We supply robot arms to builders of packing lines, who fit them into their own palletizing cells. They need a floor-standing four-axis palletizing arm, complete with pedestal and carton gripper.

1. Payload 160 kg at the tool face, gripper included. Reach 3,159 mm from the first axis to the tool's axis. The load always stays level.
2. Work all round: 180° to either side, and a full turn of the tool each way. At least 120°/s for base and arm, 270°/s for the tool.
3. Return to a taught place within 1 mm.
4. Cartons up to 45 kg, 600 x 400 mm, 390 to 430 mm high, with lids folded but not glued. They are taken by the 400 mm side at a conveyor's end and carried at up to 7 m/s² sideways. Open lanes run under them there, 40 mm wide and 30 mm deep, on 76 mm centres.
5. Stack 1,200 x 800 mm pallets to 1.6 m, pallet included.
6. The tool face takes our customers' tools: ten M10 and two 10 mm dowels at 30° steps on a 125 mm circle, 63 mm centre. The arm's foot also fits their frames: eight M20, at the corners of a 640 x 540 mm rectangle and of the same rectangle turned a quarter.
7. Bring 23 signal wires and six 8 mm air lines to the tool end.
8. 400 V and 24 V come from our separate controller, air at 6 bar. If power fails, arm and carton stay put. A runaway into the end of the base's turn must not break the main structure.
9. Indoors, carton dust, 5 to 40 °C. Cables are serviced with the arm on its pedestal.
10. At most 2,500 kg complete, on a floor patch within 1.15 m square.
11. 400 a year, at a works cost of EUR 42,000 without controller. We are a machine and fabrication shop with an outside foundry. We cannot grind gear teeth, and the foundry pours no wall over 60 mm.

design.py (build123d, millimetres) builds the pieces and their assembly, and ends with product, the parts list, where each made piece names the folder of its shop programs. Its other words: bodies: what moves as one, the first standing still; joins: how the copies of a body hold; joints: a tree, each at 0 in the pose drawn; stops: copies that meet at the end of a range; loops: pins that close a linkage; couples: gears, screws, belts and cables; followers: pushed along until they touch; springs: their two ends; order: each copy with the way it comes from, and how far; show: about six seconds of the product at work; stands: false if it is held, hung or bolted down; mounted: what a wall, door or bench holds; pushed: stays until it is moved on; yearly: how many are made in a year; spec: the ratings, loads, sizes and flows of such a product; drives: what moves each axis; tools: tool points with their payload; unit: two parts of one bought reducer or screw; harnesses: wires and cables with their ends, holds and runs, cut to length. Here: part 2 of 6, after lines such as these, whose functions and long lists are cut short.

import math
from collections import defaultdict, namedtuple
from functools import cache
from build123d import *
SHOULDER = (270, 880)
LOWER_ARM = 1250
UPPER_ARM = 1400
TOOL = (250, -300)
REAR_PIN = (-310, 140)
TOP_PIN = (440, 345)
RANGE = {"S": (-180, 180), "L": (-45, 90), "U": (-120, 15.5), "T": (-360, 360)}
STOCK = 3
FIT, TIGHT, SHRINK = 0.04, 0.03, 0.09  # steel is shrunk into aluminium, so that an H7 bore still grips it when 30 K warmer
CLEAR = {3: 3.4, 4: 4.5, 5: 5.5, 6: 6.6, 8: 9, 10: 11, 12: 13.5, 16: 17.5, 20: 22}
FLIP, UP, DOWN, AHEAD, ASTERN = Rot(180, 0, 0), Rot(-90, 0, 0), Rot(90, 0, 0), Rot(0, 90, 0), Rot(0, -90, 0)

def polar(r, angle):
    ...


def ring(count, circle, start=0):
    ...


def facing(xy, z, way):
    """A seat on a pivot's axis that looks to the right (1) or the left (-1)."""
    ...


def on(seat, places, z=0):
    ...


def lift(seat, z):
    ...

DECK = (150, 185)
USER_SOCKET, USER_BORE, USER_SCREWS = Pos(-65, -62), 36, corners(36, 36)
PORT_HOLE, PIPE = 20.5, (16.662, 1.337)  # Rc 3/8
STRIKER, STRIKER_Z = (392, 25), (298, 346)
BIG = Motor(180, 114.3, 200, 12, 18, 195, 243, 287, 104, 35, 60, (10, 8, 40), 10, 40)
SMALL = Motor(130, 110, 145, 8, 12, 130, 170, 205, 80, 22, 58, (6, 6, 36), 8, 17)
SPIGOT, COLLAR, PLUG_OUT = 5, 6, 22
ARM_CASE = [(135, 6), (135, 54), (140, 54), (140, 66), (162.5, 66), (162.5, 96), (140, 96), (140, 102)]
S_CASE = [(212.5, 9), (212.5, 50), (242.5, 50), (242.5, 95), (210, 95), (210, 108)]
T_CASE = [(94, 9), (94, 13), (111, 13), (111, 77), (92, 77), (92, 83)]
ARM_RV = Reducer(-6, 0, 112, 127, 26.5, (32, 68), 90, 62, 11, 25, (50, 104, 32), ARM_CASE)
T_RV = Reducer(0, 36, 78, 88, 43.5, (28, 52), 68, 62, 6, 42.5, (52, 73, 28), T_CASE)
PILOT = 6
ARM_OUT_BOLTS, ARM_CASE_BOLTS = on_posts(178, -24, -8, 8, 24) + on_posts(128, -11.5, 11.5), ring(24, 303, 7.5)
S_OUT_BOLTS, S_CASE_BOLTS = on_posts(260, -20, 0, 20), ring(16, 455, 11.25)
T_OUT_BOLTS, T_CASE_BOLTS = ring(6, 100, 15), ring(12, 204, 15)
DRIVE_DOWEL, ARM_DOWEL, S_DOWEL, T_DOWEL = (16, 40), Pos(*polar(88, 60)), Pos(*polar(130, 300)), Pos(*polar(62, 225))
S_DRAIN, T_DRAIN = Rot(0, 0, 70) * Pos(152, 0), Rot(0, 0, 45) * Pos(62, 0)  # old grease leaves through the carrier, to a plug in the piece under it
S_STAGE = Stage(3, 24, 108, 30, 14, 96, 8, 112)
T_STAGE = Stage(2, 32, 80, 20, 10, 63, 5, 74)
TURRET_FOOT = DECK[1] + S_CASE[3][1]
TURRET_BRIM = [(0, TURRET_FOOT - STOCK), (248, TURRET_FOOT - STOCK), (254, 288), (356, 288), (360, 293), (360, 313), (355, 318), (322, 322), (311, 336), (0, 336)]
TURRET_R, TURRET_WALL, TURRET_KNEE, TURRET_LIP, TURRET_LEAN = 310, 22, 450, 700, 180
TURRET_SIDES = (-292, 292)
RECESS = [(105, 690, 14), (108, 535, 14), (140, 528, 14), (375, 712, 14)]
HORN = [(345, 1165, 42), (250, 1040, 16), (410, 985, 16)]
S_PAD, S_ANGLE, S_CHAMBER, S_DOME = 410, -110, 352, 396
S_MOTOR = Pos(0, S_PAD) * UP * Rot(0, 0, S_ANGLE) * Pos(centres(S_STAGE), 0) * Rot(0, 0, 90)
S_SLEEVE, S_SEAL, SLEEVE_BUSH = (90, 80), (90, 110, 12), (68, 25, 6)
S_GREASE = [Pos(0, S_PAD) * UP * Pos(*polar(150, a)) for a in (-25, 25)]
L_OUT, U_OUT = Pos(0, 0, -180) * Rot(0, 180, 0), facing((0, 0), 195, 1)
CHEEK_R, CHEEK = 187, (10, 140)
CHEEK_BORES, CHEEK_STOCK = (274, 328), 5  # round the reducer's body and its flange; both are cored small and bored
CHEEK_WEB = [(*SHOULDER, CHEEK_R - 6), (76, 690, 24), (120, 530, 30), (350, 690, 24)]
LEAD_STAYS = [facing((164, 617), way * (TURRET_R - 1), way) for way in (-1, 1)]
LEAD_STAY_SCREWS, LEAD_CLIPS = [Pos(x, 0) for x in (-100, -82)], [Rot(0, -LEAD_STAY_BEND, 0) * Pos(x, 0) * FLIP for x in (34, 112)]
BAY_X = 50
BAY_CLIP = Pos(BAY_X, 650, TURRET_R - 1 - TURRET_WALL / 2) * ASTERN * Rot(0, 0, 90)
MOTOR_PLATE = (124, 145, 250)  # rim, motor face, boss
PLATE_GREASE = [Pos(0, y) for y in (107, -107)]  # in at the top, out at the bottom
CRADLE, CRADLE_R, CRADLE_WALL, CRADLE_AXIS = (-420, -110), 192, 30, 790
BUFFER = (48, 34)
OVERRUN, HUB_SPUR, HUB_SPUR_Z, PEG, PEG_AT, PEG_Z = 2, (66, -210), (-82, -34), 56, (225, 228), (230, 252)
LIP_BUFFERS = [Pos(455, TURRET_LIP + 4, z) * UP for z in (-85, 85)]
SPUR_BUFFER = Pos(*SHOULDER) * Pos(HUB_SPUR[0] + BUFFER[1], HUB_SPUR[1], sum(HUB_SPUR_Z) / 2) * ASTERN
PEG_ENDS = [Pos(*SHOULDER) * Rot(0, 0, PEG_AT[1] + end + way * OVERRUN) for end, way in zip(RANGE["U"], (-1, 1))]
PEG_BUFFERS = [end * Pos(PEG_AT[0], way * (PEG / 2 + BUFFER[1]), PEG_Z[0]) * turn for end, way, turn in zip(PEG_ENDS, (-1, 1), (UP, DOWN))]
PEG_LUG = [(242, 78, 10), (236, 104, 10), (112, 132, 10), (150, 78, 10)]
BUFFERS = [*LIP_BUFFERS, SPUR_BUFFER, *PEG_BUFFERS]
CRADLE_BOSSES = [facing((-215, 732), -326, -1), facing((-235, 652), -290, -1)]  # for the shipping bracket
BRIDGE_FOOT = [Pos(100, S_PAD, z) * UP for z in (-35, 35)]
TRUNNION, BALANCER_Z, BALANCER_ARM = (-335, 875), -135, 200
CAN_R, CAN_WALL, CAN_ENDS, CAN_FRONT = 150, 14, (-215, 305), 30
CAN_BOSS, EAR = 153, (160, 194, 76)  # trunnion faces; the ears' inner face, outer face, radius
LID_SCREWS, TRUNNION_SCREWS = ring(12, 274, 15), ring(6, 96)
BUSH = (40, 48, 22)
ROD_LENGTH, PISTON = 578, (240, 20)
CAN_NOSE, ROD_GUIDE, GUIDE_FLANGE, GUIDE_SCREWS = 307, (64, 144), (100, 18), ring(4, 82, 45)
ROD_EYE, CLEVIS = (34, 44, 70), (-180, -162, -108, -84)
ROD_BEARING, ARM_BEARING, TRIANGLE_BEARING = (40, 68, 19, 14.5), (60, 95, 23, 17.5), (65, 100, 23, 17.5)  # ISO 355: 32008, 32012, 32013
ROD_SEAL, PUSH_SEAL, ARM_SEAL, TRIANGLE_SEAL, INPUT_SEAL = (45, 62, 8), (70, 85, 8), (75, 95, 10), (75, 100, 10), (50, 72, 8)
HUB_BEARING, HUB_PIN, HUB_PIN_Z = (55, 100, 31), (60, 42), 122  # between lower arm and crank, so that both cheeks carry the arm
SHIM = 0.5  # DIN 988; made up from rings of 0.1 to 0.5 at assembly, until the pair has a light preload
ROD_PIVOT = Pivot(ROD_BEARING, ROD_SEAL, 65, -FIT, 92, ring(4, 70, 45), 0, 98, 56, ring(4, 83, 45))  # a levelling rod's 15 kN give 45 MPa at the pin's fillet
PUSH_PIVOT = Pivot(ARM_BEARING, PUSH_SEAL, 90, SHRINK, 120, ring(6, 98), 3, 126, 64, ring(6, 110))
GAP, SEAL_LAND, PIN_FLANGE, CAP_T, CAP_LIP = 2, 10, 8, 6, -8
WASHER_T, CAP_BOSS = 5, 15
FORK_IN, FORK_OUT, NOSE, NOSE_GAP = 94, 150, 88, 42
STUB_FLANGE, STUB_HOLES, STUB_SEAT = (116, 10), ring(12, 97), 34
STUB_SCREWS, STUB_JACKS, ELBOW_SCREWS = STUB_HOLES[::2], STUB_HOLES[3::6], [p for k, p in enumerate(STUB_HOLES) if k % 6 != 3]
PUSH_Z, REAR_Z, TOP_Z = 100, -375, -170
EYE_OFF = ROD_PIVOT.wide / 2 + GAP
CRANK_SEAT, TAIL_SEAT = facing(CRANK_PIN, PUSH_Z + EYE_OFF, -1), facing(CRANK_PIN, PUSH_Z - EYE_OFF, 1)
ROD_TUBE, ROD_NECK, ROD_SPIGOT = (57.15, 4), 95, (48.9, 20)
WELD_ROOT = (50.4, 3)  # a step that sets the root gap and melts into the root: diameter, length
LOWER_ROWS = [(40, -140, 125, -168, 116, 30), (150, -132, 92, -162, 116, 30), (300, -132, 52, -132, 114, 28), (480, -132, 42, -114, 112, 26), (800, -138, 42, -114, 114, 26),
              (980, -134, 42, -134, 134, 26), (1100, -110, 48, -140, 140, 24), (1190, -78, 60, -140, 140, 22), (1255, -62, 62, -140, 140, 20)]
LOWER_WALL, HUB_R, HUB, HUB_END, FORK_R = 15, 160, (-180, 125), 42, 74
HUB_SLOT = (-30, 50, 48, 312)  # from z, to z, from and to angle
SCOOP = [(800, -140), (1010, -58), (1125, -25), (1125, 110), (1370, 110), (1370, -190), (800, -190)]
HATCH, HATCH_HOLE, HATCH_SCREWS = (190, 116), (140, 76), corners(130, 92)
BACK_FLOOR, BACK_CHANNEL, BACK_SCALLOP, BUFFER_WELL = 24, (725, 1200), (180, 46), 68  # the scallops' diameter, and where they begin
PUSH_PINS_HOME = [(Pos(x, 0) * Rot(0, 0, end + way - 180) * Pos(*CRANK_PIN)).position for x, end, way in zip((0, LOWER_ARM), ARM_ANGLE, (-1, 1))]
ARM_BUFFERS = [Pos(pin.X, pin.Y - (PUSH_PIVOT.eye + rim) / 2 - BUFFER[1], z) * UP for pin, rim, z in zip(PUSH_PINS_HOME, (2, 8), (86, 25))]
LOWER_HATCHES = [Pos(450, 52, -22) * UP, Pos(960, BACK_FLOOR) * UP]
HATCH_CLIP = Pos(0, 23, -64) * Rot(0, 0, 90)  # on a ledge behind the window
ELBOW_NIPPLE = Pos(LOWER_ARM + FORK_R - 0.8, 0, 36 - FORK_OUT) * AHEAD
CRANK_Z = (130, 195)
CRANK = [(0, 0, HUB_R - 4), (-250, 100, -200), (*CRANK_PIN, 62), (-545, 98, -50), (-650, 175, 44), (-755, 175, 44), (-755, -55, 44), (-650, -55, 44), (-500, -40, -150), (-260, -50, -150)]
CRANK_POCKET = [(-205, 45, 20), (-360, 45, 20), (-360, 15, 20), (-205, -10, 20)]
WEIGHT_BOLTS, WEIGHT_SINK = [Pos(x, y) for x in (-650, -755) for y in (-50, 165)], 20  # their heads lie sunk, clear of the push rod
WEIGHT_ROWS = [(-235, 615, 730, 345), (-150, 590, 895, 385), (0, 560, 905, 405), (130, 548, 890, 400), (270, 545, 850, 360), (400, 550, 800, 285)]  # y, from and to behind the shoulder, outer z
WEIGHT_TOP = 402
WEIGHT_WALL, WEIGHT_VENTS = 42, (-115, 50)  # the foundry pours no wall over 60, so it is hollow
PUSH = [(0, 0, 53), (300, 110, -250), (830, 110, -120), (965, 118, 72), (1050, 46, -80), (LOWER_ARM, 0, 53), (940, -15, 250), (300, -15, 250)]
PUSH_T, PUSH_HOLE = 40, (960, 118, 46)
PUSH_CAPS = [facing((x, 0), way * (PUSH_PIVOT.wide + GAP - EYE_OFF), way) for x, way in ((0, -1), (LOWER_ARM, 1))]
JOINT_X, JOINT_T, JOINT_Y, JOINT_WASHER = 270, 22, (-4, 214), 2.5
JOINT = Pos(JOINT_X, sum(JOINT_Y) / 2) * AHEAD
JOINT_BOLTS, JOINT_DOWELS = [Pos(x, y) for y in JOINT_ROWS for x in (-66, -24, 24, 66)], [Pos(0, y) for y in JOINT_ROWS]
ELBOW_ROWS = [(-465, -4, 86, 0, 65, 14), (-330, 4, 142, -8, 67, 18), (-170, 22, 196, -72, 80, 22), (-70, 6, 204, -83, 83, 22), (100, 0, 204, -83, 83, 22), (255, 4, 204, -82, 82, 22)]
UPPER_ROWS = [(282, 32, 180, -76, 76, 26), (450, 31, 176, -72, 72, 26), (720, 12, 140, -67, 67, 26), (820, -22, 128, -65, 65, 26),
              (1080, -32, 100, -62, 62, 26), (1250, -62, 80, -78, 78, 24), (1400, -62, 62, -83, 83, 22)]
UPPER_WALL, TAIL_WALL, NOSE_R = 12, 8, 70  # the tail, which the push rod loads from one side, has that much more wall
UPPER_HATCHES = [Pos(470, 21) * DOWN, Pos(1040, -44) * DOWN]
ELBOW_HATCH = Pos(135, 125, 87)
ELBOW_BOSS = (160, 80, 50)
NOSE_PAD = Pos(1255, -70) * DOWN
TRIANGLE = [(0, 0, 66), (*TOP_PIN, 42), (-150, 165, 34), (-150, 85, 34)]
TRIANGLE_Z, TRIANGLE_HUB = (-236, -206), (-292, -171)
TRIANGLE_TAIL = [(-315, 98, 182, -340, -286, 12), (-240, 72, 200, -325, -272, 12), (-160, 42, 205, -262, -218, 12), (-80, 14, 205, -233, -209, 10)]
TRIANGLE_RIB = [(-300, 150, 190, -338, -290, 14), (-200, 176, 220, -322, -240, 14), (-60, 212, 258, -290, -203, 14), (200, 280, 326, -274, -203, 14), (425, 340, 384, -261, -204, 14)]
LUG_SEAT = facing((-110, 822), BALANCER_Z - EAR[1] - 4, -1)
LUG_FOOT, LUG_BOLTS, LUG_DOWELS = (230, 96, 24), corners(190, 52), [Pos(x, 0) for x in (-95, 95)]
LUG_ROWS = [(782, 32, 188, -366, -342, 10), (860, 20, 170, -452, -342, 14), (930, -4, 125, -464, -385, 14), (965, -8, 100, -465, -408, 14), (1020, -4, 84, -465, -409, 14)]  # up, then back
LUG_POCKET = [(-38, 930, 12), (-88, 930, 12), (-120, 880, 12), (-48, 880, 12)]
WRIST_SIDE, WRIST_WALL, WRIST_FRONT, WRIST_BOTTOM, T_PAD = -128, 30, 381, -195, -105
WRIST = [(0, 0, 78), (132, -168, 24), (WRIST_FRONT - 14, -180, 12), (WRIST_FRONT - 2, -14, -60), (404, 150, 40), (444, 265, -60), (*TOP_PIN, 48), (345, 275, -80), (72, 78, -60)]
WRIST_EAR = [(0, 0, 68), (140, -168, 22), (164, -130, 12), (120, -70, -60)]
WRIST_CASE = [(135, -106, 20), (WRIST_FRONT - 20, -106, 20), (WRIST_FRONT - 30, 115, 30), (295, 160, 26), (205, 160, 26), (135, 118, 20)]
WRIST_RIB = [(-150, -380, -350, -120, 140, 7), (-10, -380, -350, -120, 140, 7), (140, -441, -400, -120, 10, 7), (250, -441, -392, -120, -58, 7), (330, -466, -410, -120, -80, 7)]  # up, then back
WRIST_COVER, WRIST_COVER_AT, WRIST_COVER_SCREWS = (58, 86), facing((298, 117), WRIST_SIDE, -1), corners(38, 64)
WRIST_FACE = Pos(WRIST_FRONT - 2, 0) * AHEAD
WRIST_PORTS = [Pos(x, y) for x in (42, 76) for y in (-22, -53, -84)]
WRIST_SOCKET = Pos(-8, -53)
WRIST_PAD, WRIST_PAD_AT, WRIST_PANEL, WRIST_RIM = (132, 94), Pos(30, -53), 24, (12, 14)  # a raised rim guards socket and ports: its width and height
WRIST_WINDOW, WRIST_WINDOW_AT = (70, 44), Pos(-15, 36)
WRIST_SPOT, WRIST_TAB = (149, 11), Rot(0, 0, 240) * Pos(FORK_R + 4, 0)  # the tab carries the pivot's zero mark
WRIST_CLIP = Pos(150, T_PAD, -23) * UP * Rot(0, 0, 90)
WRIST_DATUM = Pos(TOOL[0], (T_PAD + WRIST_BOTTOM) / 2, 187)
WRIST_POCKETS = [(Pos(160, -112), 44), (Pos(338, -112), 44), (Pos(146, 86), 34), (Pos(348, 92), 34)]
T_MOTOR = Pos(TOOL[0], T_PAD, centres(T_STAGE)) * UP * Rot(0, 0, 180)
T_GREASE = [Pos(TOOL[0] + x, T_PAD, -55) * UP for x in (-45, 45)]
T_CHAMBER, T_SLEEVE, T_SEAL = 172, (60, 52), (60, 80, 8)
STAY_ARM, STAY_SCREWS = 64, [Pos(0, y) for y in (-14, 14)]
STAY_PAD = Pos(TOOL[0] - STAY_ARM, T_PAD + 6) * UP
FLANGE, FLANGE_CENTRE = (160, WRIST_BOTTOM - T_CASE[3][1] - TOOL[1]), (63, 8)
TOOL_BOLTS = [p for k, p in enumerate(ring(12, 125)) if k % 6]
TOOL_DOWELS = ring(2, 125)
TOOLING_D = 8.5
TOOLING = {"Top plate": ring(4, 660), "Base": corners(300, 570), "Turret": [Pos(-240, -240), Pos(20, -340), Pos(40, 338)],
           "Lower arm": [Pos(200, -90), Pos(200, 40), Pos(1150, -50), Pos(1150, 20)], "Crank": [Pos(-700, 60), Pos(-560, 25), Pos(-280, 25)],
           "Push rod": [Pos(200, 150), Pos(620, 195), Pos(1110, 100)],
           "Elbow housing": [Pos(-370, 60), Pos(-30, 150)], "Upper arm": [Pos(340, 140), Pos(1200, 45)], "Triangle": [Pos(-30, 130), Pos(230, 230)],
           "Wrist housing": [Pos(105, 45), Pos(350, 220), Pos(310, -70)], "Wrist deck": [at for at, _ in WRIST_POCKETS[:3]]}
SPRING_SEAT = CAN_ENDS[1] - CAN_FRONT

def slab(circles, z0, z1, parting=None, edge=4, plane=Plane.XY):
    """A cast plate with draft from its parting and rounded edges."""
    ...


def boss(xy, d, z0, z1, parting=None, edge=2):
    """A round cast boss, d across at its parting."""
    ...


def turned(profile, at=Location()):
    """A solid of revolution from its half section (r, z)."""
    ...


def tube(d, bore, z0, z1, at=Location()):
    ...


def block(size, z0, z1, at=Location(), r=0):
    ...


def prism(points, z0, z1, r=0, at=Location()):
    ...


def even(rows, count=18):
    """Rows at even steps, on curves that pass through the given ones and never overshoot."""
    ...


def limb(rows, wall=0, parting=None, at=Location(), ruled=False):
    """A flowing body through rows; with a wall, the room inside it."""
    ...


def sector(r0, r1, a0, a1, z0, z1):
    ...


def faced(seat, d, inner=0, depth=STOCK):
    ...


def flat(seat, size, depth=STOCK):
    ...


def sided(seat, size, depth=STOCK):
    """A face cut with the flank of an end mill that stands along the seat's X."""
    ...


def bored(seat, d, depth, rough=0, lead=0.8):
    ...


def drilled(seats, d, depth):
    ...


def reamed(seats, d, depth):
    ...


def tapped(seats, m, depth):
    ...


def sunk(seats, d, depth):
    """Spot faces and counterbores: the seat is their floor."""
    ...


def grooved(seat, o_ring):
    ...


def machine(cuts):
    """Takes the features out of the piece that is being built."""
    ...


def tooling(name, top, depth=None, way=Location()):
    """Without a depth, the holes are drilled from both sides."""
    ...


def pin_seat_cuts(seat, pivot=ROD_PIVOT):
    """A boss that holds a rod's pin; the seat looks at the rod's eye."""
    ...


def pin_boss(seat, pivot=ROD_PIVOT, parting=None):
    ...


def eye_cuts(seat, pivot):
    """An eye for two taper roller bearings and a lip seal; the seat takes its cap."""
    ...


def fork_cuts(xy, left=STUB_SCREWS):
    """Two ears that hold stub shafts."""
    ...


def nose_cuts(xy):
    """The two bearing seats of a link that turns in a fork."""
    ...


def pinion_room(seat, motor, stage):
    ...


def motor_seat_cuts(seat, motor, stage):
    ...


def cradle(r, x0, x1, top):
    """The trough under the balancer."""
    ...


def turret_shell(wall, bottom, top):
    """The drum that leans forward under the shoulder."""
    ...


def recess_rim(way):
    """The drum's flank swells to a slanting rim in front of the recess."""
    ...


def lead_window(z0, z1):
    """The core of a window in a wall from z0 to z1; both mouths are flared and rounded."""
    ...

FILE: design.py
@cache
def turret_body():
    with BuildPart() as turret:
        add([turret_shell(0, 330, TURRET_LIP), recess_rim(1), recess_rim(-1)])
        add(turret_shell(TURRET_WALL, 320, TURRET_LIP + 5), mode=Mode.SUBTRACT)
        add(prism([(-360, 395), (BAY_X, 395), (BAY_X, 760), (-360, 760)], 40, 340, 30), mode=Mode.SUBTRACT)  # bay of the axis 1 motor
        add(turned(TURRET_BRIM, UP))
        add(slab([(STRIKER[0], 0, STRIKER[1]), (TURRET_R + 8, 0, STRIKER[1] + 1)], *STRIKER_Z, edge=3, plane=Plane(UP)))
        add(turned([(0, 330), (S_DOME / 2 + 6, 330), (S_DOME / 2, S_PAD - 8), (S_DOME / 2 - 10, S_PAD + STOCK), (0, S_PAD + STOCK)], UP))
        add([tube(BIG.spigot + 30, 0, -80, STOCK, S_MOTOR), *[block((BIG.circle + 32, 36), -80, STOCK, S_MOTOR * Rot(0, 0, a), 16) for a in (45, 135)]])
        add(cradle(CRADLE_R, *CRADLE, CRADLE_AXIS + 30))
        left, right = BALANCER_Z - EAR[1], BALANCER_Z + EAR[1]
        add(slab([(-200, 850, 24), (-200, 745, 24), (-110, 690, 24), (120, 690, 24), (120, 850, 24)], left + 11, left + 53, edge=16))
        add(block(LUG_FOOT, -20, STOCK, LUG_SEAT, 12))
        for z0, z1 in ((left + 1, left + 33), (right - 33, right - 1)):
            add(slab([(*TRUNNION, EAR[2] + 6), (-400, 805, 16), (-230, 805, 16)], z0, z1))
        add(cradle(CRADLE_R - CRADLE_WALL, CRADLE[0] - 20, 40, 1000), mode=Mode.SUBTRACT)
        add(prism([(-262, 560), (-60, 560), (-60, 900), (-262, 900)], BALANCER_Z + 60, right + 5), mode=Mode.SUBTRACT)
        add(boss(TRUNNION, 2 * EAR[2], left - STOCK, BALANCER_Z - EAR[0]))
        add(boss(TRUNNION, 2 * EAR[2], BALANCER_Z + EAR[0], right + STOCK))
        add(tube(60 - 2 * STOCK, 0, left - 10, right + 10, Pos(*TRUNNION)), mode=Mode.SUBTRACT)
        add(slab(HORN, CRANK_Z[1] + 16, CRANK_Z[1] + 66, edge=8))
        add(slab(PEG_LUG, CRANK_Z[1] + 13, TURRET_SIDES[1] - 2, plane=Plane(PEG_ENDS[1])))
        add([tube(BUFFER[0] + 2, 0, -30, 0, seat) for seat in PEG_BUFFERS] + [turned([(0, -28), (20, -28), (18, -2), (16, 0), (0, 0)], seat) for seat in CRADLE_BOSSES])
        add(tube(BUFFER[0] + 18, 0, 0, BUFFER[1], PEG_BUFFERS[0]), mode=Mode.SUBTRACT)
        add(tube(BUFFER[0] + 8, 0, -110, 0, SPUR_BUFFER) & turret_shell(8, 330, TURRET_LIP))
        for out, side in zip((L_OUT, U_OUT), TURRET_SIDES):
            inner, outer = (lift(out, z).position.Z for z in (CHEEK[0], CHEEK[1] + STOCK))
            add(slab(RECESS, *sorted((side, 1.3 * side)), 1.3 * side, 5), mode=Mode.SUBTRACT)
            add(slab(CHEEK_WEB, *sorted((inner * 1.26, side * 0.997)), edge=10) & (turret_shell(8, 330, TURRET_LIP + 1) + block((900, 900), TURRET_LIP, 1100, UP)))
            add(boss(SHOULDER, 2 * CHEEK_R + 4, *sorted((inner, outer)), edge=8))
            add(tube(CHEEK_BORES[0] - 2 * CHEEK_STOCK, 0, 0, CHEEK[1] + 10, Pos(*SHOULDER) * out), mode=Mode.SUBTRACT)
            add(tube(CHEEK_BORES[1] - 2 * CHEEK_STOCK, 0, ARM_CASE[4][1] + CHEEK_STOCK, CHEEK[1] + 10, Pos(*SHOULDER) * out), mode=Mode.SUBTRACT)
            add(lead_window(*sorted((inner * 1.26, side))), mode=Mode.SUBTRACT)
        for seat in LIP_BUFFERS:
            add(turned([(0, -42), (8, -42), (28, -14), (28, 0), (0, 0)], seat))
        add(turned([(0, 270), (S_CASE[4][0] - STOCK, 270), (S_CASE[4][0] - STOCK, TURRET_FOOT + 16), (S_CHAMBER / 2 + 2, TURRET_FOOT + 16), (S_CHAMBER / 2, S_PAD - 22),
                    (S_SLEEVE[0] / 2 + 4, S_PAD - 22), (S_SLEEVE[0] / 2 + 4, S_PAD + 10), (0, S_PAD + 10)], UP), mode=Mode.SUBTRACT)  # gear chamber
        add(pinion_room(S_MOTOR, BIG, S_STAGE), mode=Mode.SUBTRACT)
    return turret.part


def turret_cuts():
    foot, dome = Pos(0, TURRET_FOOT) * DOWN, Pos(0, S_PAD) * UP
    cuts = faced(foot, 506, 2 * S_CASE[4][0] - 10) + bored(foot, 2 * S_CASE[4][0], 14, 2 * (S_CASE[4][0] - STOCK)) + tapped(on(foot, S_CASE_BOLTS), 12, 24)
    cuts += faced(dome, S_SEAL[1] + 16) + bored(dome, S_SEAL[1], S_SEAL[2] + 0.5, S_SLEEVE[0] + 8) + motor_seat_cuts(S_MOTOR, BIG, S_STAGE)
    cuts += flat(dome * Pos(92, 0), (80, 130)) + tapped(BRIDGE_FOOT, 8, 13) + sunk(S_GREASE, 20, STOCK) + tapped(S_GREASE, 8, 26) + tapped(BUFFERS, 10, 20) + tapped(CRADLE_BOSSES, 12, 18)
    for out in (L_OUT, U_OUT):
        rim, floor = (lift(Pos(*SHOULDER) * out, z) for z in (CHEEK[1], ARM_CASE[4][1]))
        body, flange = (d - 2 * CHEEK_STOCK for d in CHEEK_BORES)
        cuts += faced(rim, 2 * CHEEK_R + 8, flange - 6) + bored(rim, CHEEK_BORES[1], CHEEK[1] - ARM_CASE[4][1] - CHEEK_STOCK - 0.5, flange) + faced(floor, CHEEK_BORES[1], body - 4, CHEEK_STOCK)
        cuts += bored(floor, 2 * ARM_CASE[2][0], 14, body) + bored(lift(floor, -14), CHEEK_BORES[0], ARM_CASE[4][1] - CHEEK[0] - 13, body, 0) + tapped(on(floor, ARM_CASE_BOLTS), 12, 26)
    for way in (-1, 1):
        ear = facing(TRUNNION, BALANCER_Z + way * EAR[1], way)
        cuts += faced(ear, 2 * EAR[2] + 6, 60 - 2 * STOCK) + bored(ear, 60, EAR[1] - EAR[0] + 1, 60 - 2 * STOCK) + tapped(on(ear, TRUNNION_SCREWS), 8, 20)
    cuts += tooling("Turret", 325, 40, UP) + tapped([BAY_CLIP, *(p for stay in LEAD_STAYS for p in on(stay, LEAD_STAY_SCREWS))], 6, 14)
    return cuts + flat(LUG_SEAT, (LUG_FOOT[0] + 6, LUG_FOOT[1] + 6)) + tapped(on(LUG_SEAT, LUG_BOLTS), 12, 24) + reamed(on(LUG_SEAT, LUG_DOWELS), 10, 14)


def make_turret():
    with BuildPart() as turret:
        add(turret_body())
        machine(turret_cuts())
    return turret.part


def hatch_core(seat, deep=40):
    """The window under an access cover, and the print that forms the cover's seat."""
    return [block(HATCH_HOLE, -deep, 1, seat, 36), block((HATCH[0] + 12, HATCH[1] + 12), 0, 40, seat, 40)]


def clip_ledge(seat, thick=12):
    """It grows from a side wall behind a window, through which the clip is closed and screwed down."""
    return block((110, 30), -thick, 0, seat * HATCH_CLIP * Pos(40, 0), 8)


@cache
def lower_arm_body():
    with BuildPart() as arm:
        add(limb(LOWER_ROWS, parting=0))
        add(boss((0, 0), 2 * HUB_R + 6, HUB[0] - STOCK, HUB[1], 0, 10))
        add(sector(HUB_R - 4, HUB_R + 10, 85, 135, CLEVIS[1] + 1, CLEVIS[2]), mode=Mode.SUBTRACT)  # room for the balancer's eye
        add(boss((LOWER_ARM, 0), 2 * FORK_R + 4, -FORK_OUT - STOCK, FORK_OUT + STOCK, 0, 4))
        add(block((HATCH[0] + 4, HATCH[1] + 4), -20, 1, LOWER_HATCHES[0], 36))
        for z0, z1 in (CLEVIS[:2], CLEVIS[2:]):
            add(slab([(0, BALANCER_ARM, 40), (-70, 110, 16), (70, 110, 16)], z0 + 1, z1, edge=3))
        x, y = HUB_SPUR
        add(slab([(x - 10, y - 12, 10), (x - 10, -130, 10), (-40, -140, 10), (x - 46, y - 12, 10)], *HUB_SPUR_Z, plane=Plane(Rot(0, 0, RANGE["L"][0] - OVERRUN - 90))))
    return arm.part


def back_hollows(wall, half):
    """A channel for the upper arm's tail, scallops for the push rod's eyes and wells for the buffers; with a wall, the metal round them."""
    (x0, x1), (d, z) = BACK_CHANNEL, BACK_SCALLOP
    return [block((x1 - x0 + 2 * wall, 2 * half), -wall, 60, Pos((x0 + x1) / 2, BACK_FLOOR) * UP, 30),
            *[tube(d + 2 * wall, 0, z - wall, FORK_OUT, Pos(pin.X, BACK_FLOOR + 1 + d / 2)) for pin in PUSH_PINS_HOME],
            *[tube(BUFFER_WELL + 2 * wall, 0, -1.4 * wall, BUFFER[1], seat) for seat in ARM_BUFFERS]]


@cache
def lower_arm_core():
    with BuildPart() as scoop:
        add(prism(SCOOP, -FORK_IN, FORK_IN))
        fillet([e for e in scoop.edges() if abs(e.center().Z) > 1 and e.center().X < SCOOP[2][0] - 1 and -150 < e.center().Y], 14)
    with BuildPart() as core:
        add(limb(LOWER_ROWS[:-2], LOWER_WALL, 0))
        add(prism([(746, -145), (1010, -42), (1010, -145)], -130, 130), mode=Mode.SUBTRACT)  # the scoop's floor
        add(back_hollows(LOWER_WALL, FORK_OUT), mode=Mode.SUBTRACT)
        add(tube(2 * ARM_RV.carrier, 0, HUB[0], HUB[0] + HUB_END + PILOT + 4), mode=Mode.SUBTRACT)
        add(block((160, 56), -60, 60, Pos(1110, BACK_FLOOR - LOWER_WALL - 28), 10))
        add(boss((0, 0), 2 * (HUB_R - LOWER_WALL), HUB[0] + HUB_END + PILOT, HUB[1] - 25, 0, 16))
        add(boss((0, 0), HUB_PIN[0] + 46, HUB_PIN_Z - HUB_PIN[1] - 2, HUB[1], HUB[1], 6), mode=Mode.SUBTRACT)
        add(tube(HUB_PIN[0] - 2 * STOCK, 0, 0, HUB[1] + 30))
        add(sector(100, HUB_R + 40, *HUB_SLOT[2:], *HUB_SLOT[:2]))
        add([scoop.part, *back_hollows(0, FORK_IN)])
        for seat, thick in zip(LOWER_HATCHES, (12, 30)):
            add(hatch_core(seat))
            add(clip_ledge(seat, thick), mode=Mode.SUBTRACT)
    return core.part


def output_cuts(seat):
    """The face that an arm reducer's carrier is bolted to."""
    return (faced(seat, 2 * HUB_R + 10, 2 * ARM_RV.carrier - 10) + bored(seat, 2 * ARM_RV.carrier, PILOT) + grooved(lift(seat, -PILOT), "Arm face O-ring")
            + tapped(on(seat, ARM_OUT_BOLTS, -PILOT), 16, 28) + reamed([lift(seat * ARM_DOWEL, -PILOT)], DRIVE_DOWEL[0], DRIVE_DOWEL[1] / 2))


def hatch_cuts(seats):
    return tapped([p for seat in seats for p in on(seat, [*HATCH_SCREWS, HATCH_CLIP])], 6, 14)


def lower_arm_cuts():
    ear, hub = facing((0, BALANCER_ARM), CLEVIS[0] + 1, -1), Pos(0, 0, HUB_PIN_Z)
    return (output_cuts(L_OUT) + fork_cuts((LOWER_ARM, 0), ELBOW_SCREWS) + bored(ear, BUSH[0], CLEVIS[3] - CLEVIS[0]) + tooling("Lower arm", 160)
            + faced(hub, HUB_PIN[0] + 50, HUB_PIN[0] - 2 * STOCK) + bored(hub, HUB_PIN[0], HUB_PIN[1] + 3, HUB_PIN[0] - 2 * STOCK) + tapped([Pos(0, BALANCER_ARM + 41, sum(CLEVIS[2:]) / 2) * UP], 8, 26) + hatch_cuts(LOWER_HATCHES)
            + tapped([ELBOW_NIPPLE], 8, 10) + drilled([ELBOW_NIPPLE], 6.8, 38) + tapped(ARM_BUFFERS, 10, 25))


def make_lower_arm():
    with BuildPart() as arm:
        add(lower_arm_body())
        add(lower_arm_core(), mode=Mode.SUBTRACT)
        machine(lower_arm_cuts())
    return arm.part


@cache
def crank_body():
    z0, z1 = CRANK_Z
    with BuildPart() as crank:
        add(slab(CRANK, z0 + 6, z1 - 6, edge=8))
        add(boss((0, 0), 2 * HUB_R + 4, z0, z1 + STOCK, (z0 + z1) / 2, 6))
        add([boss((0, 0), 2 * (ARM_RV.carrier - STOCK), z1 - PILOT + STOCK, z1 + 10, z1 + 10), boss((0, 0), 2 * ARM_RV.carrier, z0 - 5, z0 + 14, z0 - 5, 6)], mode=Mode.SUBTRACT)
        add(pin_boss(CRANK_SEAT, PUSH_PIVOT, (z0 + z1) / 2))
        add(boss((0, 0), HUB_BEARING[1] + 30, z0 - STOCK, z0 + 16, z0 + 16))
        add(boss((0, 0), HUB_BEARING[1] - 8, z0 - 5, z0 + HUB_BEARING[2] + 5, z0 - 5), mode=Mode.SUBTRACT)
        peg = polar(*PEG_AT)
        add(slab([(*peg, PEG / 2 + 9), *[(*polar(135, PEG_AT[1] + a), 16) for a in (26, -26)]], z0 + 8, z1 - 8, edge=5))
        add(boss(peg, PEG + 2, z1 - 10, PEG_Z[1], z1 - 10, 3))
        for bolt in WEIGHT_BOLTS:
            add(boss((bolt.position.X, bolt.position.Y), 70, z1 - 10, z1 + STOCK, z0))
        add(slab(CRANK_POCKET, z1 - 24, z1, z1, 6), mode=Mode.SUBTRACT)
        add(slab(CRANK_POCKET, z0, z0 + 24, z0, 6), mode=Mode.SUBTRACT)
    return crank.part


def crank_cuts():
    pads, hub, thick = on(Pos(0, 0, CRANK_Z[1]), WEIGHT_BOLTS), facing((0, 0), CRANK_Z[0], -1), CRANK_Z[1] - CRANK_Z[0]
    return (output_cuts(U_OUT) + pin_seat_cuts(CRANK_SEAT, PUSH_PIVOT) + [cut for pad in pads for cut in faced(pad, 76)]
            + faced(hub, HUB_BEARING[1] + 34, HUB_BEARING[1] - 10) + bored(hub, HUB_BEARING[1] - TIGHT, HUB_BEARING[2], HUB_BEARING[1] - 10)
            + tooling("Crank", CRANK_Z[1], thick) + drilled(pads, CLEAR[20], thick - WEIGHT_SINK + 2) + [cut for pad in pads for cut in faced(lift(pad, WEIGHT_SINK - thick) * FLIP, 36, depth=WEIGHT_SINK - 6)])


def make_crank():
    with BuildPart() as crank:
        add(crank_body())
        machine(crank_cuts())
    return crank.part


@cache
def counterweight_body():
    inner = CRANK_Z[1] + 5
    rows = [(y, near, far, inner, outer, 26) for y, near, far, outer in WEIGHT_ROWS]
    with BuildPart() as weight:
        add(limb(rows, parting=inner + 35, at=Rot(0, 0, 90)))
        ends = [(x, y, 40) for x, y in ((-480, WEIGHT_ROWS[0][0] + 42), (-480, WEIGHT_ROWS[-1][0] - 42), (-980, WEIGHT_ROWS[-1][0] - 62), (-980, WEIGHT_ROWS[0][0] + 110))]
        add(slab(ends, inner - 10, WEIGHT_TOP, inner + 35, 0), mode=Mode.INTERSECT)
        add(limb(even(rows)[1:-1], WEIGHT_WALL, at=Rot(0, 0, 90)) & prism([end[:2] for end in ends], inner, WEIGHT_TOP), mode=Mode.SUBTRACT)
        add([tube(60, 0, -110, 30, Pos(-550, y, inner + 88) * AHEAD) for y in WEIGHT_VENTS], mode=Mode.SUBTRACT)
        for bolt in WEIGHT_BOLTS:
            add(boss((bolt.position.X, bolt.position.Y), 74, CRANK_Z[1], inner + 10, inner + 10))
    return weight.part


def counterweight_cuts():
    pads = [pad * FLIP for pad in on(Pos(0, 0, CRANK_Z[1]), WEIGHT_BOLTS)]
    return tapped(pads, 20, 40)


def make_counterweight():
    with BuildPart() as weight:
        add(counterweight_body())
        machine(counterweight_cuts())
    return weight.part


@cache
def push_rod_body():
    x, y, d = PUSH_HOLE
    with BuildPart() as rod:
        add(slab(PUSH, -PUSH_T / 2, PUSH_T / 2, edge=8))
        for cap in PUSH_CAPS:
            add(boss((cap.position.X, 0), PUSH_PIVOT.eye + 2, *sorted(lift(cap, z).position.Z for z in (STOCK, -PUSH_PIVOT.wide - STOCK)), 0))
        add(turned([(0, -30), (d / 2 + 3, -30), (d / 2, 0), (d / 2 + 3, 30), (0, 30)], Pos(x, y)), mode=Mode.SUBTRACT)  # sling hole
    return rod.part


def push_rod_cuts():
    return [cut for cap in PUSH_CAPS for cut in eye_cuts(cap, PUSH_PIVOT)] + tooling("Push rod", PUSH_T / 2, PUSH_T + 1)


def make_push_rod():
    with BuildPart() as rod:
        add(push_rod_body())
        machine(push_rod_cuts())
    return rod.part


def joint_flange(x0, x1, parting):
    return slab([(x1 - 8, JOINT_Y[0] + 6, 8), (x1 - 8, JOINT_Y[1] - 6, 8), (x0 + 8, JOINT_Y[1] - 6, 8), (x0 + 8, JOINT_Y[0] + 6, 8)], -86, 86, parting, 4)


@cache
def elbow_housing_body():
    with BuildPart() as housing:
        add(limb(ELBOW_ROWS, parting=36))
        add(boss((0, 0), 2 * NOSE_R + 4, -NOSE - STOCK, NOSE + STOCK, 36, 3))
        add(pin_boss(TAIL_SEAT, PUSH_PIVOT, 36))
        add(joint_flange(JOINT_X - 40, JOINT_X + STOCK + 2, 36))
        add(boss(ELBOW_BOSS[:2], ELBOW_BOSS[2], -87, -76, -76))
        add(block((HATCH[0] + 4, HATCH[1] + 4), -14, 0.5, ELBOW_HATCH, 36))
    return housing.part


@cache
def elbow_housing_core():
    with BuildPart() as core:
        tail = [(x, y0 + TAIL_WALL, y1 - TAIL_WALL, z0 + TAIL_WALL, z1 - TAIL_WALL, r) for x, y0, y1, z0, z1, r in ELBOW_ROWS[:2]]
        add(limb([*tail, *ELBOW_ROWS[2:-1], (225, *ELBOW_ROWS[-1][1:])], UPPER_WALL, 36))
        add(pin_boss(TAIL_SEAT, PUSH_PIVOT, 36), mode=Mode.SUBTRACT)
        for way in (-1, 1):
            add(tube(2 * NOSE_R - 4, 0, NOSE_GAP, NOSE, facing((0, 0), 0, way)), mode=Mode.SUBTRACT)
        add(prism([(-135, -110), (205, -110), (205, 60), (-135, 60)], -NOSE_GAP, NOSE_GAP, 20))  # the harness crosses the elbow on its axis
        add(tube(82, 0, -NOSE - 30, NOSE + 30))
        add(block((124, 120), -70, 50, JOINT, 16))
        add(block((HATCH_HOLE[0] - 10, HATCH_HOLE[1]), -30, 1, ELBOW_HATCH, 36))
        add(hatch_core(ELBOW_HATCH)[1] - tube(2 * NOSE_R + 8, 0, 0, 140))
    return core.part


def elbow_housing_cuts():
    return (nose_cuts((0, 0)) + pin_seat_cuts(TAIL_SEAT, PUSH_PIVOT) + sided(JOINT, (176, 240), 6) + tooling("Elbow housing", 84)
            + tapped(on(JOINT, JOINT_BOLTS), 12, 29) + reamed(on(JOINT, JOINT_DOWELS), 10, 14) + tapped(on(ELBOW_HATCH, HATCH_SCREWS), 6, 20)
            + tapped([facing(ELBOW_BOSS[:2], -ELBOW_HATCH.position.Z, -1)], 12, 20))


def make_elbow_housing():
    with BuildPart() as housing:
        add(elbow_housing_body())
        add(elbow_housing_core(), mode=Mode.SUBTRACT)
        machine(elbow_housing_cuts())
    return housing.part


@cache
def upper_arm_body():
    with BuildPart() as arm:
        add(limb(UPPER_ROWS, parting=0))
        add(joint_flange(JOINT_X - STOCK - 2, JOINT_X + JOINT_T + 4, 0))
        add(boss((UPPER_ARM, 0), 2 * NOSE_R + 2, -NOSE - STOCK, NOSE + STOCK, 0, 3))
        add([block((HATCH[0] + 2, HATCH[1] + 2), -32, 1, seat, 35) for seat in UPPER_HATCHES])
        add(block((70, 90), -16, 0, NOSE_PAD, 10))
    return arm.part


@cache
def upper_arm_core():
    with BuildPart() as core:
        add(limb([(220, *UPPER_ROWS[0][1:]), *UPPER_ROWS[1:-1], (1310, -62, 73, -80, 80, 24)], UPPER_WALL, 0))
        add(block((280, 2 * NOSE_GAP), -110, 110, Pos(UPPER_ARM, 0) * UP, 36))  # the harness crosses the wrist pivot on its axis
        add(tube(82, 0, -NOSE - 30, NOSE + 30, Pos(UPPER_ARM, 0)))
        for seat in UPPER_HATCHES:
            add(hatch_core(seat, 50))
            add(clip_ledge(seat), mode=Mode.SUBTRACT)
    return core.part


def upper_arm_cuts():
    face = JOINT * FLIP
    return (nose_cuts((UPPER_ARM, 0)) + sided(face, (176, 240), 6) + drilled(on(face, JOINT_BOLTS), CLEAR[12], JOINT_T + 5) + reamed(on(face, JOINT_DOWELS), 10, 12)
            + tooling("Upper arm", 84) + [cut for y in (-101, 101) for cut in sided(lift(JOINT, JOINT_T) * Pos(0, y), (176, 50), 4)]
            + hatch_cuts(UPPER_HATCHES))


def make_upper_arm():
    with BuildPart() as arm:
        add(upper_arm_body())
        add(upper_arm_core(), mode=Mode.SUBTRACT)
        machine(upper_arm_cuts())
    return arm.part


TRIANGLE_PINS = [facing(REAR_PIN, REAR_Z + EYE_OFF, -1), facing(TOP_PIN, TOP_Z - EYE_OFF, 1)]
LUG_PIN = Pos(*SHOULDER) * facing(REAR_PIN, REAR_Z - EYE_OFF, 1)
WRIST_PIN = facing(TOP_PIN, TOP_Z + EYE_OFF, -1)


@cache
def triangle_body():
    z0, z1 = TRIANGLE_HUB
    with BuildPart() as triangle:
        add(slab(TRIANGLE, *TRIANGLE_Z, edge=8))
        add(limb(TRIANGLE_RIB))
        add(limb(TRIANGLE_TAIL))
        add(turned([(0, z0 - STOCK), (52, z0 - STOCK), (55, z0 + 25), (70, z0 + 42), (74, z0 + 70), (72, z1 - 4), (64, z1 - 2), (63, z1 + STOCK), (0, z1 + STOCK)]))
        add([pin_boss(seat) for seat in TRIANGLE_PINS])
    return triangle.part


def triangle_core():
    (z0, z1), small, large = TRIANGLE_HUB, ROD_BEARING[1] / 2 - 4, TRIANGLE_BEARING[1] / 2 - 5
    return turned([(0, z0 - 25), (small, z0 - 25), (small, z0 + 34), (large, z0 + 54), (large, z1 + 25), (0, z1 + 25)])


def triangle_cuts():
    cap, mouth = facing((0, 0), TRIANGLE_HUB[0], -1), facing((0, 0), TRIANGLE_HUB[1], 1)
    small, large = ROD_BEARING[1] - 8, TRIANGLE_BEARING[1] - 10
    return (faced(cap, ROD_PIVOT.eye + 12, small) + bored(cap, ROD_BEARING[1] - SHRINK, ROD_BEARING[2] - CAP_LIP, small) + tapped(on(cap, ROD_PIVOT.cap_screws), 6, 14)
            + faced(mouth, 132, large) + bored(mouth, TRIANGLE_BEARING[1] - SHRINK, SEAT_Z + TRIANGLE_BEARING[2], large)
            + pin_seat_cuts(TRIANGLE_PINS[0]) + pin_seat_cuts(TRIANGLE_PINS[1]) + tooling("Triangle", TRIANGLE_Z[1], 32))

def make_triangle():
    with BuildPart() as triangle:
        add(triangle_body())
        add(triangle_core(), mode=Mode.SUBTRACT)
        machine(triangle_cuts())
    return triangle.part


@cache
def levelling_lug_body():
    with BuildPart() as lug:
        add(block(LUG_FOOT, -STOCK, LUG_FOOT[2] + 2, LUG_SEAT, 12))
        add(limb(LUG_ROWS, at=Rot(0, 0, 90), ruled=True))
        add(pin_boss(LUG_PIN))
        add(slab(LUG_POCKET, -480, -432, -480, 6), mode=Mode.SUBTRACT)
    return lug.part


def levelling_lug_cuts():
    sole = LUG_SEAT * FLIP
    return (pin_seat_cuts(LUG_PIN) + flat(sole, (LUG_FOOT[0] + 6, LUG_FOOT[1] + 6)) + drilled(on(sole, LUG_BOLTS), CLEAR[12], LUG_FOOT[2] + 3)
            + reamed(on(sole, LUG_DOWELS), 10, 12) + sunk(on(LUG_SEAT, LUG_BOLTS, LUG_FOOT[2]), 22, 100))


def make_levelling_lug():
    with BuildPart() as lug:
        add(levelling_lug_body())
        machine(levelling_lug_cuts())
    return lug.part


@cache
def rod_eye_body():
    r, tip = ROD_TUBE[0] / 2, ROD_NECK + ROD_SPIGOT[1]
    with BuildPart() as eye:
        add(boss((0, 0), ROD_PIVOT.eye + 2, *both(ROD_PIVOT.wide + 2 * STOCK)))
        add(turned([(0, 30), (r - 3, 30), (r - 3, 60), (r + 1, 76), (r + 1, ROD_NECK + 2), (r - 2, ROD_NECK + STOCK), (r - 2, tip + 10), (0, tip + 10)], AHEAD))
        add(slab([(x, y, STOCK + 0.5) for x, y in ((-60, -60), (tip, -60), (tip, 60), (-60, 60))], -40, 40, edge=0), mode=Mode.INTERSECT)
    return eye.part


def rod_eye_cuts():
    return eye_cuts(Pos(0, 0, ROD_PIVOT.wide / 2), ROD_PIVOT)


def weld_end():
    """Spigot, root step and bevel as (diameter, x), from the tip."""
    (d, long), (root, gap), rise = ROD_SPIGOT, WELD_ROOT, 6
    return [(d - 2, ROD_NECK + long), (d, ROD_NECK + long - 1), (d, ROD_NECK), (root, ROD_NECK), (root, ROD_NECK - gap), (root + 2 * rise, ROD_NECK - gap - rise)]


def make_rod_eye():
    with BuildPart() as eye:
        add(rod_eye_body())
        end = [(d / 2, x) for d, x in weld_end()]
        (_, tip), (r, _) = end[0], end[-1]
        add(turned([(0, tip), *end, (r, tip + 10), (0, tip + 10)], AHEAD), mode=Mode.SUBTRACT)
        machine(rod_eye_cuts())
    return eye.part


def make_rear_rod_tube():
    return tube(ROD_TUBE[0], ROD_TUBE[0] - 2 * ROD_TUBE[1], ROD_NECK, LOWER_ARM - ROD_NECK)


def make_top_rod_tube():
    return tube(ROD_TUBE[0], ROD_TUBE[0] - 2 * ROD_TUBE[1], ROD_NECK, UPPER_ARM - ROD_NECK)


@cache
def wrist_housing_body():
    axis = Pos(TOOL[0], 0) * UP
    with BuildPart() as wrist:
        add(slab(WRIST, WRIST_SIDE, WRIST_SIDE + WRIST_WALL, edge=9))
        add(slab(WRIST_EAR, FORK_IN + 2, FORK_IN + 38, edge=8))
        add(slab(WRIST_CASE, -T_PAD - STOCK, -WRIST_BOTTOM - 2, edge=3, plane=Plane(DOWN)))
        add([tube(2 * T_CASE[2][0] + 6, 0, WRIST_BOTTOM - STOCK, WRIST_BOTTOM + 10, axis), tube(50, 0, -6, STOCK, WRIST_DATUM)])
        add(limb(WRIST_RIB, at=Rot(0, 0, 90), parting=-100, ruled=True))
        add(boss((0, 0), 2 * FORK_R - 6, -FORK_OUT - STOCK, -FORK_IN, edge=4))
        add(boss((0, 0), 2 * FORK_R - 2, FORK_IN, FORK_OUT + STOCK, edge=4))
        add(pin_boss(WRIST_PIN))
        add([boss(WRIST_SPOT, 28, WRIST_SIDE - 3, WRIST_SIDE + 5, WRIST_SIDE + 5), block((30, 24), 6 - FORK_OUT, WRIST_SIDE + 12, WRIST_TAB, 4), block((26, 52), -8, STOCK, STAY_PAD, 8)])
        add(block(WRIST_WINDOW, -40, 50, WRIST_FACE * WRIST_WINDOW_AT, 20), mode=Mode.SUBTRACT)
        add([block(WRIST_PAD, -22, 3, WRIST_FACE * WRIST_PAD_AT, 8), block([side + 2 * WRIST_RIM[0] for side in WRIST_PAD], -6, WRIST_RIM[1], WRIST_FACE * WRIST_PAD_AT, 12)])
        add([block((WRIST_PAD[0] + 4, WRIST_PAD[1] + 4), 0, WRIST_RIM[1] + 1, WRIST_FACE * WRIST_PAD_AT, 5), tube(USER_BORE, 0, -WRIST_PANEL - 1, 1, WRIST_FACE * WRIST_SOCKET)], mode=Mode.SUBTRACT)
        add(turned([(0, WRIST_BOTTOM - 10), (T_CHAMBER / 2 + 2, WRIST_BOTTOM - 10), (T_CHAMBER / 2, T_PAD - 30), (T_SLEEVE[0] / 2 + 4, T_PAD - 30),
                    (T_SLEEVE[0] / 2 + 4, T_PAD + 10), (0, T_PAD + 10)], axis), mode=Mode.SUBTRACT)
        add(block((WRIST_PAD[0] - 4, WRIST_PAD[1]), -45, -WRIST_PANEL, WRIST_FACE * WRIST_PAD_AT, 8), mode=Mode.SUBTRACT)
        add([block((26, 46), -40, 5, WRIST_COVER_AT, 12), pinion_room(T_MOTOR, SMALL, T_STAGE)], mode=Mode.SUBTRACT)
        add([tube(d, 0, WRIST_BOTTOM, T_PAD - 26, UP * at) for at, d in WRIST_POCKETS] + [tube(16, 0, T_PAD - 6, T_PAD + 4, UP * at) for at in TOOLING["Wrist deck"]], mode=Mode.SUBTRACT)
    return wrist.part


def wrist_housing_cuts():
    under, deck = Pos(TOOL[0], WRIST_BOTTOM) * DOWN, Pos(TOOL[0], T_PAD) * UP
    cuts = fork_cuts((0, 0)) + faced(WRIST_DATUM, 56, depth=STOCK + 1) + pin_seat_cuts(WRIST_PIN) + tapped(on(WRIST_COVER_AT, WRIST_COVER_SCREWS), 6, 14)
    cuts += faced(under, 2 * T_CASE[2][0] + 10, T_CHAMBER) + bored(under, 2 * T_CASE[4][0], 7, T_CHAMBER) + tapped(on(under, T_CASE_BOLTS), 8, 18)
    cuts += faced(deck, T_SEAL[1] + 12) + bored(deck, T_SEAL[1], T_SEAL[2] + 0.5, T_SLEEVE[0] + 8) + motor_seat_cuts(T_MOTOR, SMALL, T_STAGE)
    cuts += tooling("Wrist housing", WRIST_SIDE + WRIST_WALL, WRIST_WALL + 1) + drilled([at * FLIP for at in on(UP, TOOLING["Wrist deck"], T_PAD - 26)], TOOLING_D, 21)
    cuts += sunk([*T_GREASE, WRIST_CLIP], 20, STOCK) + tapped(T_GREASE, 8, 34) + tapped([WRIST_CLIP, *on(STAY_PAD, STAY_SCREWS)], 6, 16) + flat(STAY_PAD, (30, 56))
    return cuts + drilled(on(WRIST_FACE, WRIST_PORTS), PORT_HOLE, WRIST_PANEL + 1) + tapped(on(WRIST_FACE * WRIST_SOCKET, USER_SCREWS), 4, 10)


def make_wrist_housing():
    with BuildPart() as wrist:
        add(wrist_housing_body())
        machine(wrist_housing_cuts())
    return wrist.part


@cache
def balancer_drum_body():
    x0, x1 = CAN_ENDS
    with BuildPart() as drum:
        add(turned([(0, x0 - STOCK), (CAN_R, x0 - STOCK), (CAN_R, x1 - 16), (CAN_R - 14, x1 - 4), (56, x1), (53, CAN_NOSE + STOCK), (0, CAN_NOSE + STOCK + 1)], AHEAD))
        add(boss((0, 0), 96, -CAN_BOSS - STOCK, CAN_BOSS + STOCK))
    return drum.part


@cache
def balancer_drum_core():
    x0, r = CAN_ENDS[0], CAN_R - CAN_WALL
    neck = PISTON[0] / 2 + 2
    with BuildPart() as core:
        add(turned([(0, x0 - 70), (CAN_R + 6, x0 - 64), (CAN_R + 6, x0 - STOCK - 1), (CAN_R, x0 - STOCK), (neck, x0 - STOCK), (neck, x0 + 30),
                    (r, x0 + 50), (r, SPRING_SEAT - 10), (r - 10, SPRING_SEAT), (ROD_GUIDE[0] / 2 - STOCK, SPRING_SEAT), (ROD_GUIDE[0] / 2 - STOCK, SPRING_SEAT + 95), (0, SPRING_SEAT + 97)], AHEAD))
        for way in (-1, 1):
            add(turned([(0, neck), (40, neck), (52, r + 2), (0, r + 2)], facing((0, 0), 0, way)), mode=Mode.SUBTRACT)
    return core.part


def balancer_drum_cuts():
    back, nose = Pos(CAN_ENDS[0], 0) * ASTERN, Pos(CAN_NOSE, 0) * AHEAD
    sides = [facing((0, 0), way * CAN_BOSS, way) for way in (1, -1)]
    return (faced(back, 2 * CAN_R + 6, PISTON[0]) + bored(back, PISTON[0] + 10, 8, PISTON[0] + 4) + tapped(on(back, LID_SCREWS), 8, 18)
            + faced(nose, GUIDE_FLANGE[0] + 14, depth=STOCK + 1) + bored(nose, ROD_GUIDE[0], CAN_NOSE - SPRING_SEAT + 1, ROD_GUIDE[0] - 2 * STOCK) + tapped(on(nose, GUIDE_SCREWS), 6, 14)
            + [cut for seat in sides for cut in faced(seat, 96) + bored(seat, BUSH[1], BUSH[2])])


def make_balancer_drum():
    with BuildPart() as drum:
        add(balancer_drum_body())
        add(balancer_drum_core(), mode=Mode.SUBTRACT)
        machine(balancer_drum_cuts())
    return drum.part


# ======== Turned pieces: the half section (r, z), and the holes

def steps(*rounds, chamfer=0.8):
    """One side of a half section from (diameter, from z, to z) in turn; outside corners are chamfered where the step has room."""
    points = [(d / 2, z) for d, z0, z1 in rounds for z in (z0, z1)]
    way = math.copysign(1, points[-1][1] - points[0][1])
    out = []
    for k, (r, z) in enumerate(points):
        other = k + 1 if k % 2 else k - 1
        if r and (not 0 <= other < len(points) or way * (r - points[other][0]) > 2 * chamfer):
            out += [(r, z - way * chamfer), (r - way * chamfer, z)] if k % 2 else [(r - way * chamfer, z), (r, z + way * chamfer)]
        else:
            out.append((r, z))
    return out


def lathed(profile, cuts=(), fillets=()):
    """fillets: (diameter, z, radius) of the hollow corners that carry bending."""
    with BuildPart() as piece:
        with BuildSketch(Plane.XZ) as half:
            Polygon(*profile, align=None)
            for d, z, radius in fillets:
                fillet(half.vertices().sort_by_distance((d / 2, z))[0], radius)
        revolve(axis=Axis.Z)
        machine(cuts)
    return piece.part


def corner_radius(bearing):
    """ISO 355: the largest fillet that a cone's chamfer clears."""
    return 1 if bearing[0] < 55 else 1.5


def pin_end(pivot):
    return SEAT_Z + 2 * pivot.bearing[2] - pivot.pilot - 0.5


def pin_back(pivot):
    return Pos(0, 0, -pivot.boss - PIN_FLANGE) * FLIP


def pin_section(pivot):
    land, seat = pivot.seal[0] - FIT, pivot.seal[0] + pivot.fit
    shank = [(seat, -pivot.boss, -1), (land, 1, SEAT_Z)] if seat > land else [(land, -pivot.boss, SEAT_Z)]
    back, end = pin_back(pivot).position.Z, pin_end(pivot)
    return steps((pivot.flange, back, -pivot.boss), *shank, (pivot.bearing[0] + TIGHT, SEAT_Z, end)) + steps((0, end, back))


def pin_fillets(pivot):
    return [(pivot.bearing[0] + TIGHT, SEAT_Z, corner_radius(pivot.bearing))]


def pin_cuts(pivot):
    return tapped([Pos(0, 0, pin_end(pivot))], 10, 20) + drilled(on(pin_back(pivot), pivot.pin_screws), CLEAR[8], PIN_FLANGE + 1)


def cap_section(pivot):
    cup, lip = pivot.bearing[1], CAP_LIP + SHIM
    return steps((cup - FIT, lip, 0), (pivot.eye - 2, 0, CAP_T), (40, CAP_T, CAP_BOSS)) + steps((0, CAP_BOSS, 8.5), (24, 8.5, -1), (cup - 10, -1, lip))


def cap_cuts(pivot):
    return drilled(on(Pos(0, 0, CAP_T), pivot.cap_screws), CLEAR[6], CAP_T + 1) + tapped([Pos(0, 0, CAP_BOSS)], 8, 9)


SEAT_Z = GAP + SEAL_LAND
LARGE_END_WASHER = steps((ARM_BEARING[0] - 0.2, -PUSH_PIVOT.pilot, 0), (70, 0, WASHER_T)) + steps((CLEAR[10], WASHER_T, -PUSH_PIVOT.pilot), chamfer=0.3)
END_WASHER = steps((48, 0, WASHER_T)) + steps((CLEAR[10], WASHER_T, 0), chamfer=0.3)
SMALL_END_WASHER = steps((32, 0, WASHER_T)) + steps((CLEAR[8], WASHER_T, 0), chamfer=0.3)

STUB_NECK = NOSE - STUB_SEAT + ARM_BEARING[2] + SHIM - FORK_OUT
STUB_TIP = STUB_NECK - ARM_BEARING[2] + 0.5
# The stubs are a push fit in their cones, which stand still under the load; two jack threads draw a stub to change its shim.
STUB = [(ARM_BEARING[0] - FIT / 2, STUB_TIP, STUB_NECK), (ARM_SEAL[0] - FIT, STUB_NECK, 0), (STUB_FLANGE[0], 0, STUB_FLANGE[1])]
STUB_SHAFT = steps(*STUB) + steps((0, STUB_FLANGE[1], STUB_TIP))
STUB_FACE, STUB_END = Pos(0, 0, STUB_FLANGE[1]), Pos(0, 0, STUB_TIP) * FLIP
JACK_CUTS = tapped(on(STUB_FACE, STUB_JACKS), 8, STUB_FLANGE[1] + 3)
STUB_CUTS = drilled(on(STUB_FACE, STUB_SCREWS), CLEAR[8], STUB_FLANGE[1] + 1) + JACK_CUTS + tapped([STUB_FACE], 8, 10) + drilled([STUB_FACE, STUB_END], 6.8, 55)
# The triangle runs on the elbow shaft as a wheel on its spindle. With 15 kN in the rear rod it bears 107 MPa at the inner cone and 95 MPa at the outer one.
ELBOW_SHOULDER, ELBOW_END = SEAT_Z - TRIANGLE_HUB[1] - FORK_OUT, CAP_LIP - TRIANGLE_HUB[0] - FORK_OUT - SHIM
ELBOW_STEP = ELBOW_END - ROD_BEARING[2] - 3
ELBOW_SHAFT = (steps(*STUB, (TRIANGLE_SEAL[0] - FIT, STUB_FLANGE[1], ELBOW_SHOULDER), (TRIANGLE_BEARING[0] - FIT / 2, ELBOW_SHOULDER, ELBOW_SHOULDER + TRIANGLE_BEARING[2] + 2))
               + [(25, ELBOW_STEP), ((ROD_BEARING[0] - FIT / 2) / 2, ELBOW_STEP)] + steps((ROD_BEARING[0] - FIT / 2, ELBOW_STEP, ELBOW_END))[2:] + steps((0, ELBOW_END, STUB_TIP)))
ELBOW_FILLETS = [(TRIANGLE_SEAL[0] - FIT, STUB_FLANGE[1], 3), (TRIANGLE_BEARING[0] - FIT / 2, ELBOW_SHOULDER, 1), (ROD_BEARING[0] - FIT / 2, ELBOW_STEP, 3)]
ELBOW_GREASE = Pos(ARM_SEAL[0] / 2, 0, -FORK_OUT - ELBOW_NIPPLE.position.Z) * AHEAD
ELBOW_SHAFT_CUTS = (drilled(on(STUB_FACE, ELBOW_SCREWS), CLEAR[8], STUB_FLANGE[1] + 1) + JACK_CUTS + tapped([Pos(0, 0, ELBOW_END)], 10, 20)
                    + drilled([STUB_END], 8, 63) + drilled([ELBOW_GREASE], 5, ARM_SEAL[0] / 2))
HUB_COLLAR = CRANK_Z[0] - HUB_PIN_Z - 0.5
HUB_PIN_END = HUB_COLLAR + HUB_BEARING[2]
HUB_PIN_SECTION = steps((HUB_PIN[0] + 0.06, -HUB_PIN[1], 0), (66, 0, HUB_COLLAR), (HUB_BEARING[0] - FIT / 2, HUB_COLLAR, HUB_PIN_END)) + steps((0, HUB_PIN_END, -HUB_PIN[1]))

PLATE_FOOT, PLATE_SEAL = ARM_CASE[5][1], MOTOR_PLATE[0] + 2
MOTOR_PLATE_SECTION = (steps((2 * ARM_CASE[4][0], PLATE_FOOT, MOTOR_PLATE[0]), (MOTOR_PLATE[2], *MOTOR_PLATE[:2]))
                       + steps((BIG.spigot, MOTOR_PLATE[1], MOTOR_PLATE[1] - SPIGOT - 1), (INPUT_SEAL[1], MOTOR_PLATE[1] - SPIGOT - 1, PLATE_SEAL), (56, PLATE_SEAL, PLATE_FOOT + 14),
                               (230, PLATE_FOOT + 14, PLATE_FOOT + 7), (2 * ARM_CASE[-1][0], PLATE_FOOT + 7, PLATE_FOOT)))
MOTOR_PLATE_CUTS = (drilled(on(Pos(0, 0, MOTOR_PLATE[0]), ARM_CASE_BOLTS), CLEAR[12], 29) + tapped(on(Pos(0, 0, MOTOR_PLATE[1]), ring(4, BIG.circle, 45)), BIG.screw, 22)
                    + tapped(on(Pos(0, 0, MOTOR_PLATE[1]), PLATE_GREASE), 8, 38))

S_SLEEVE_SECTION = (steps((S_SLEEVE[0] + 0.1, DECK[0], DECK[1]), (S_SLEEVE[0] + 8, DECK[1], DECK[1] + 5), (S_SLEEVE[0] - FIT, DECK[1] + 5, S_PAD + 4))
                    + steps((S_SLEEVE[1], S_PAD + 4, DECK[0]), chamfer=2))
SLEEVE_BUSH_SECTION = (steps((S_SLEEVE[1] + 0.1, -SLEEVE_BUSH[1], 0), (S_SLEEVE[0] - 2, 0, SLEEVE_BUSH[2]))
                       + steps((SLEEVE_BUSH[0], SLEEVE_BUSH[2], -SLEEVE_BUSH[1]), chamfer=3.5))  # one in each mouth keeps the trunk off the steel
FLANGE_TOP, SLEEVE_FOOT = FLANGE[1] + 5, 17
T_DRAIN_PLUG = lift(T_DRAIN, FLANGE[1] / 2) * Pos(18, 0) * AHEAD
T_SLEEVE_SECTION = (steps((T_SLEEVE[0] + 0.09, SLEEVE_FOOT, FLANGE_TOP), (T_SLEEVE[0] - FIT, FLANGE_TOP + 2, T_PAD - TOOL[1] + 3))
                    + steps((T_SLEEVE[1], T_PAD - TOOL[1] + 3, SLEEVE_FOOT), chamfer=1.5))
TOOL_FLANGE = (steps((FLANGE[0], 0, FLANGE[1]), (2 * T_RV.mouth - FIT, FLANGE[1], FLANGE_TOP))
               + steps((T_SLEEVE[0], FLANGE_TOP, SLEEVE_FOOT), (52, SLEEVE_FOOT, FLANGE_CENTRE[1]), (FLANGE_CENTRE[0], FLANGE_CENTRE[1], 0)))
TOOL_FLANGE_CUTS = (tapped(on(FLIP, TOOL_BOLTS), 10, 16) + reamed(on(FLIP, TOOL_DOWELS), 10, 8) + grooved(Pos(0, 0, FLANGE[1]), "Wrist face O-ring")
                    + sunk([lift(p, 11) * FLIP for p in T_OUT_BOLTS], 17.5, 11) + drilled([lift(p, 11) * FLIP for p in T_OUT_BOLTS], CLEAR[10], FLANGE[1] - 10)
                    + reamed([lift(T_DOWEL, FLANGE[1])], 10, 10) + drilled([lift(T_DRAIN, FLANGE[1])], 6.8, 17) + grooved(lift(T_DRAIN, FLANGE[1]), "Drain face O-ring"))
T_DRAIN_CUTS = tapped([T_DRAIN_PLUG], 8, 15)

BUSH_SECTION = steps((BUSH[1] + 0.08, 0, BUSH[2])) + steps((BUSH[0] + 0.05, BUSH[2], 0), chamfer=0.5)  # the press closes its bore
JOURNAL = BUSH[0] - 0.08
TRUNNION_NECK, TRUNNION_FLANGE = CAN_BOSS - EAR[1] + 0.1, 8
TRUNNION_TIP = TRUNNION_NECK - BUSH[2] + 1
TRUNNION_PIN = (steps((JOURNAL, TRUNNION_TIP, TRUNNION_NECK), (60 - FIT, TRUNNION_NECK, 0), (122, 0, TRUNNION_FLANGE), (74, TRUNNION_FLANGE, 12), (38, 12, 16))
                + steps((20, 16, 4), (0, 4, TRUNNION_TIP)))
TRUNNION_NIPPLE, CLEVIS_NIPPLE = Pos(0, 0, 4) * Rot(0, 0, 90), Pos(0, 0, CLEVIS[3])
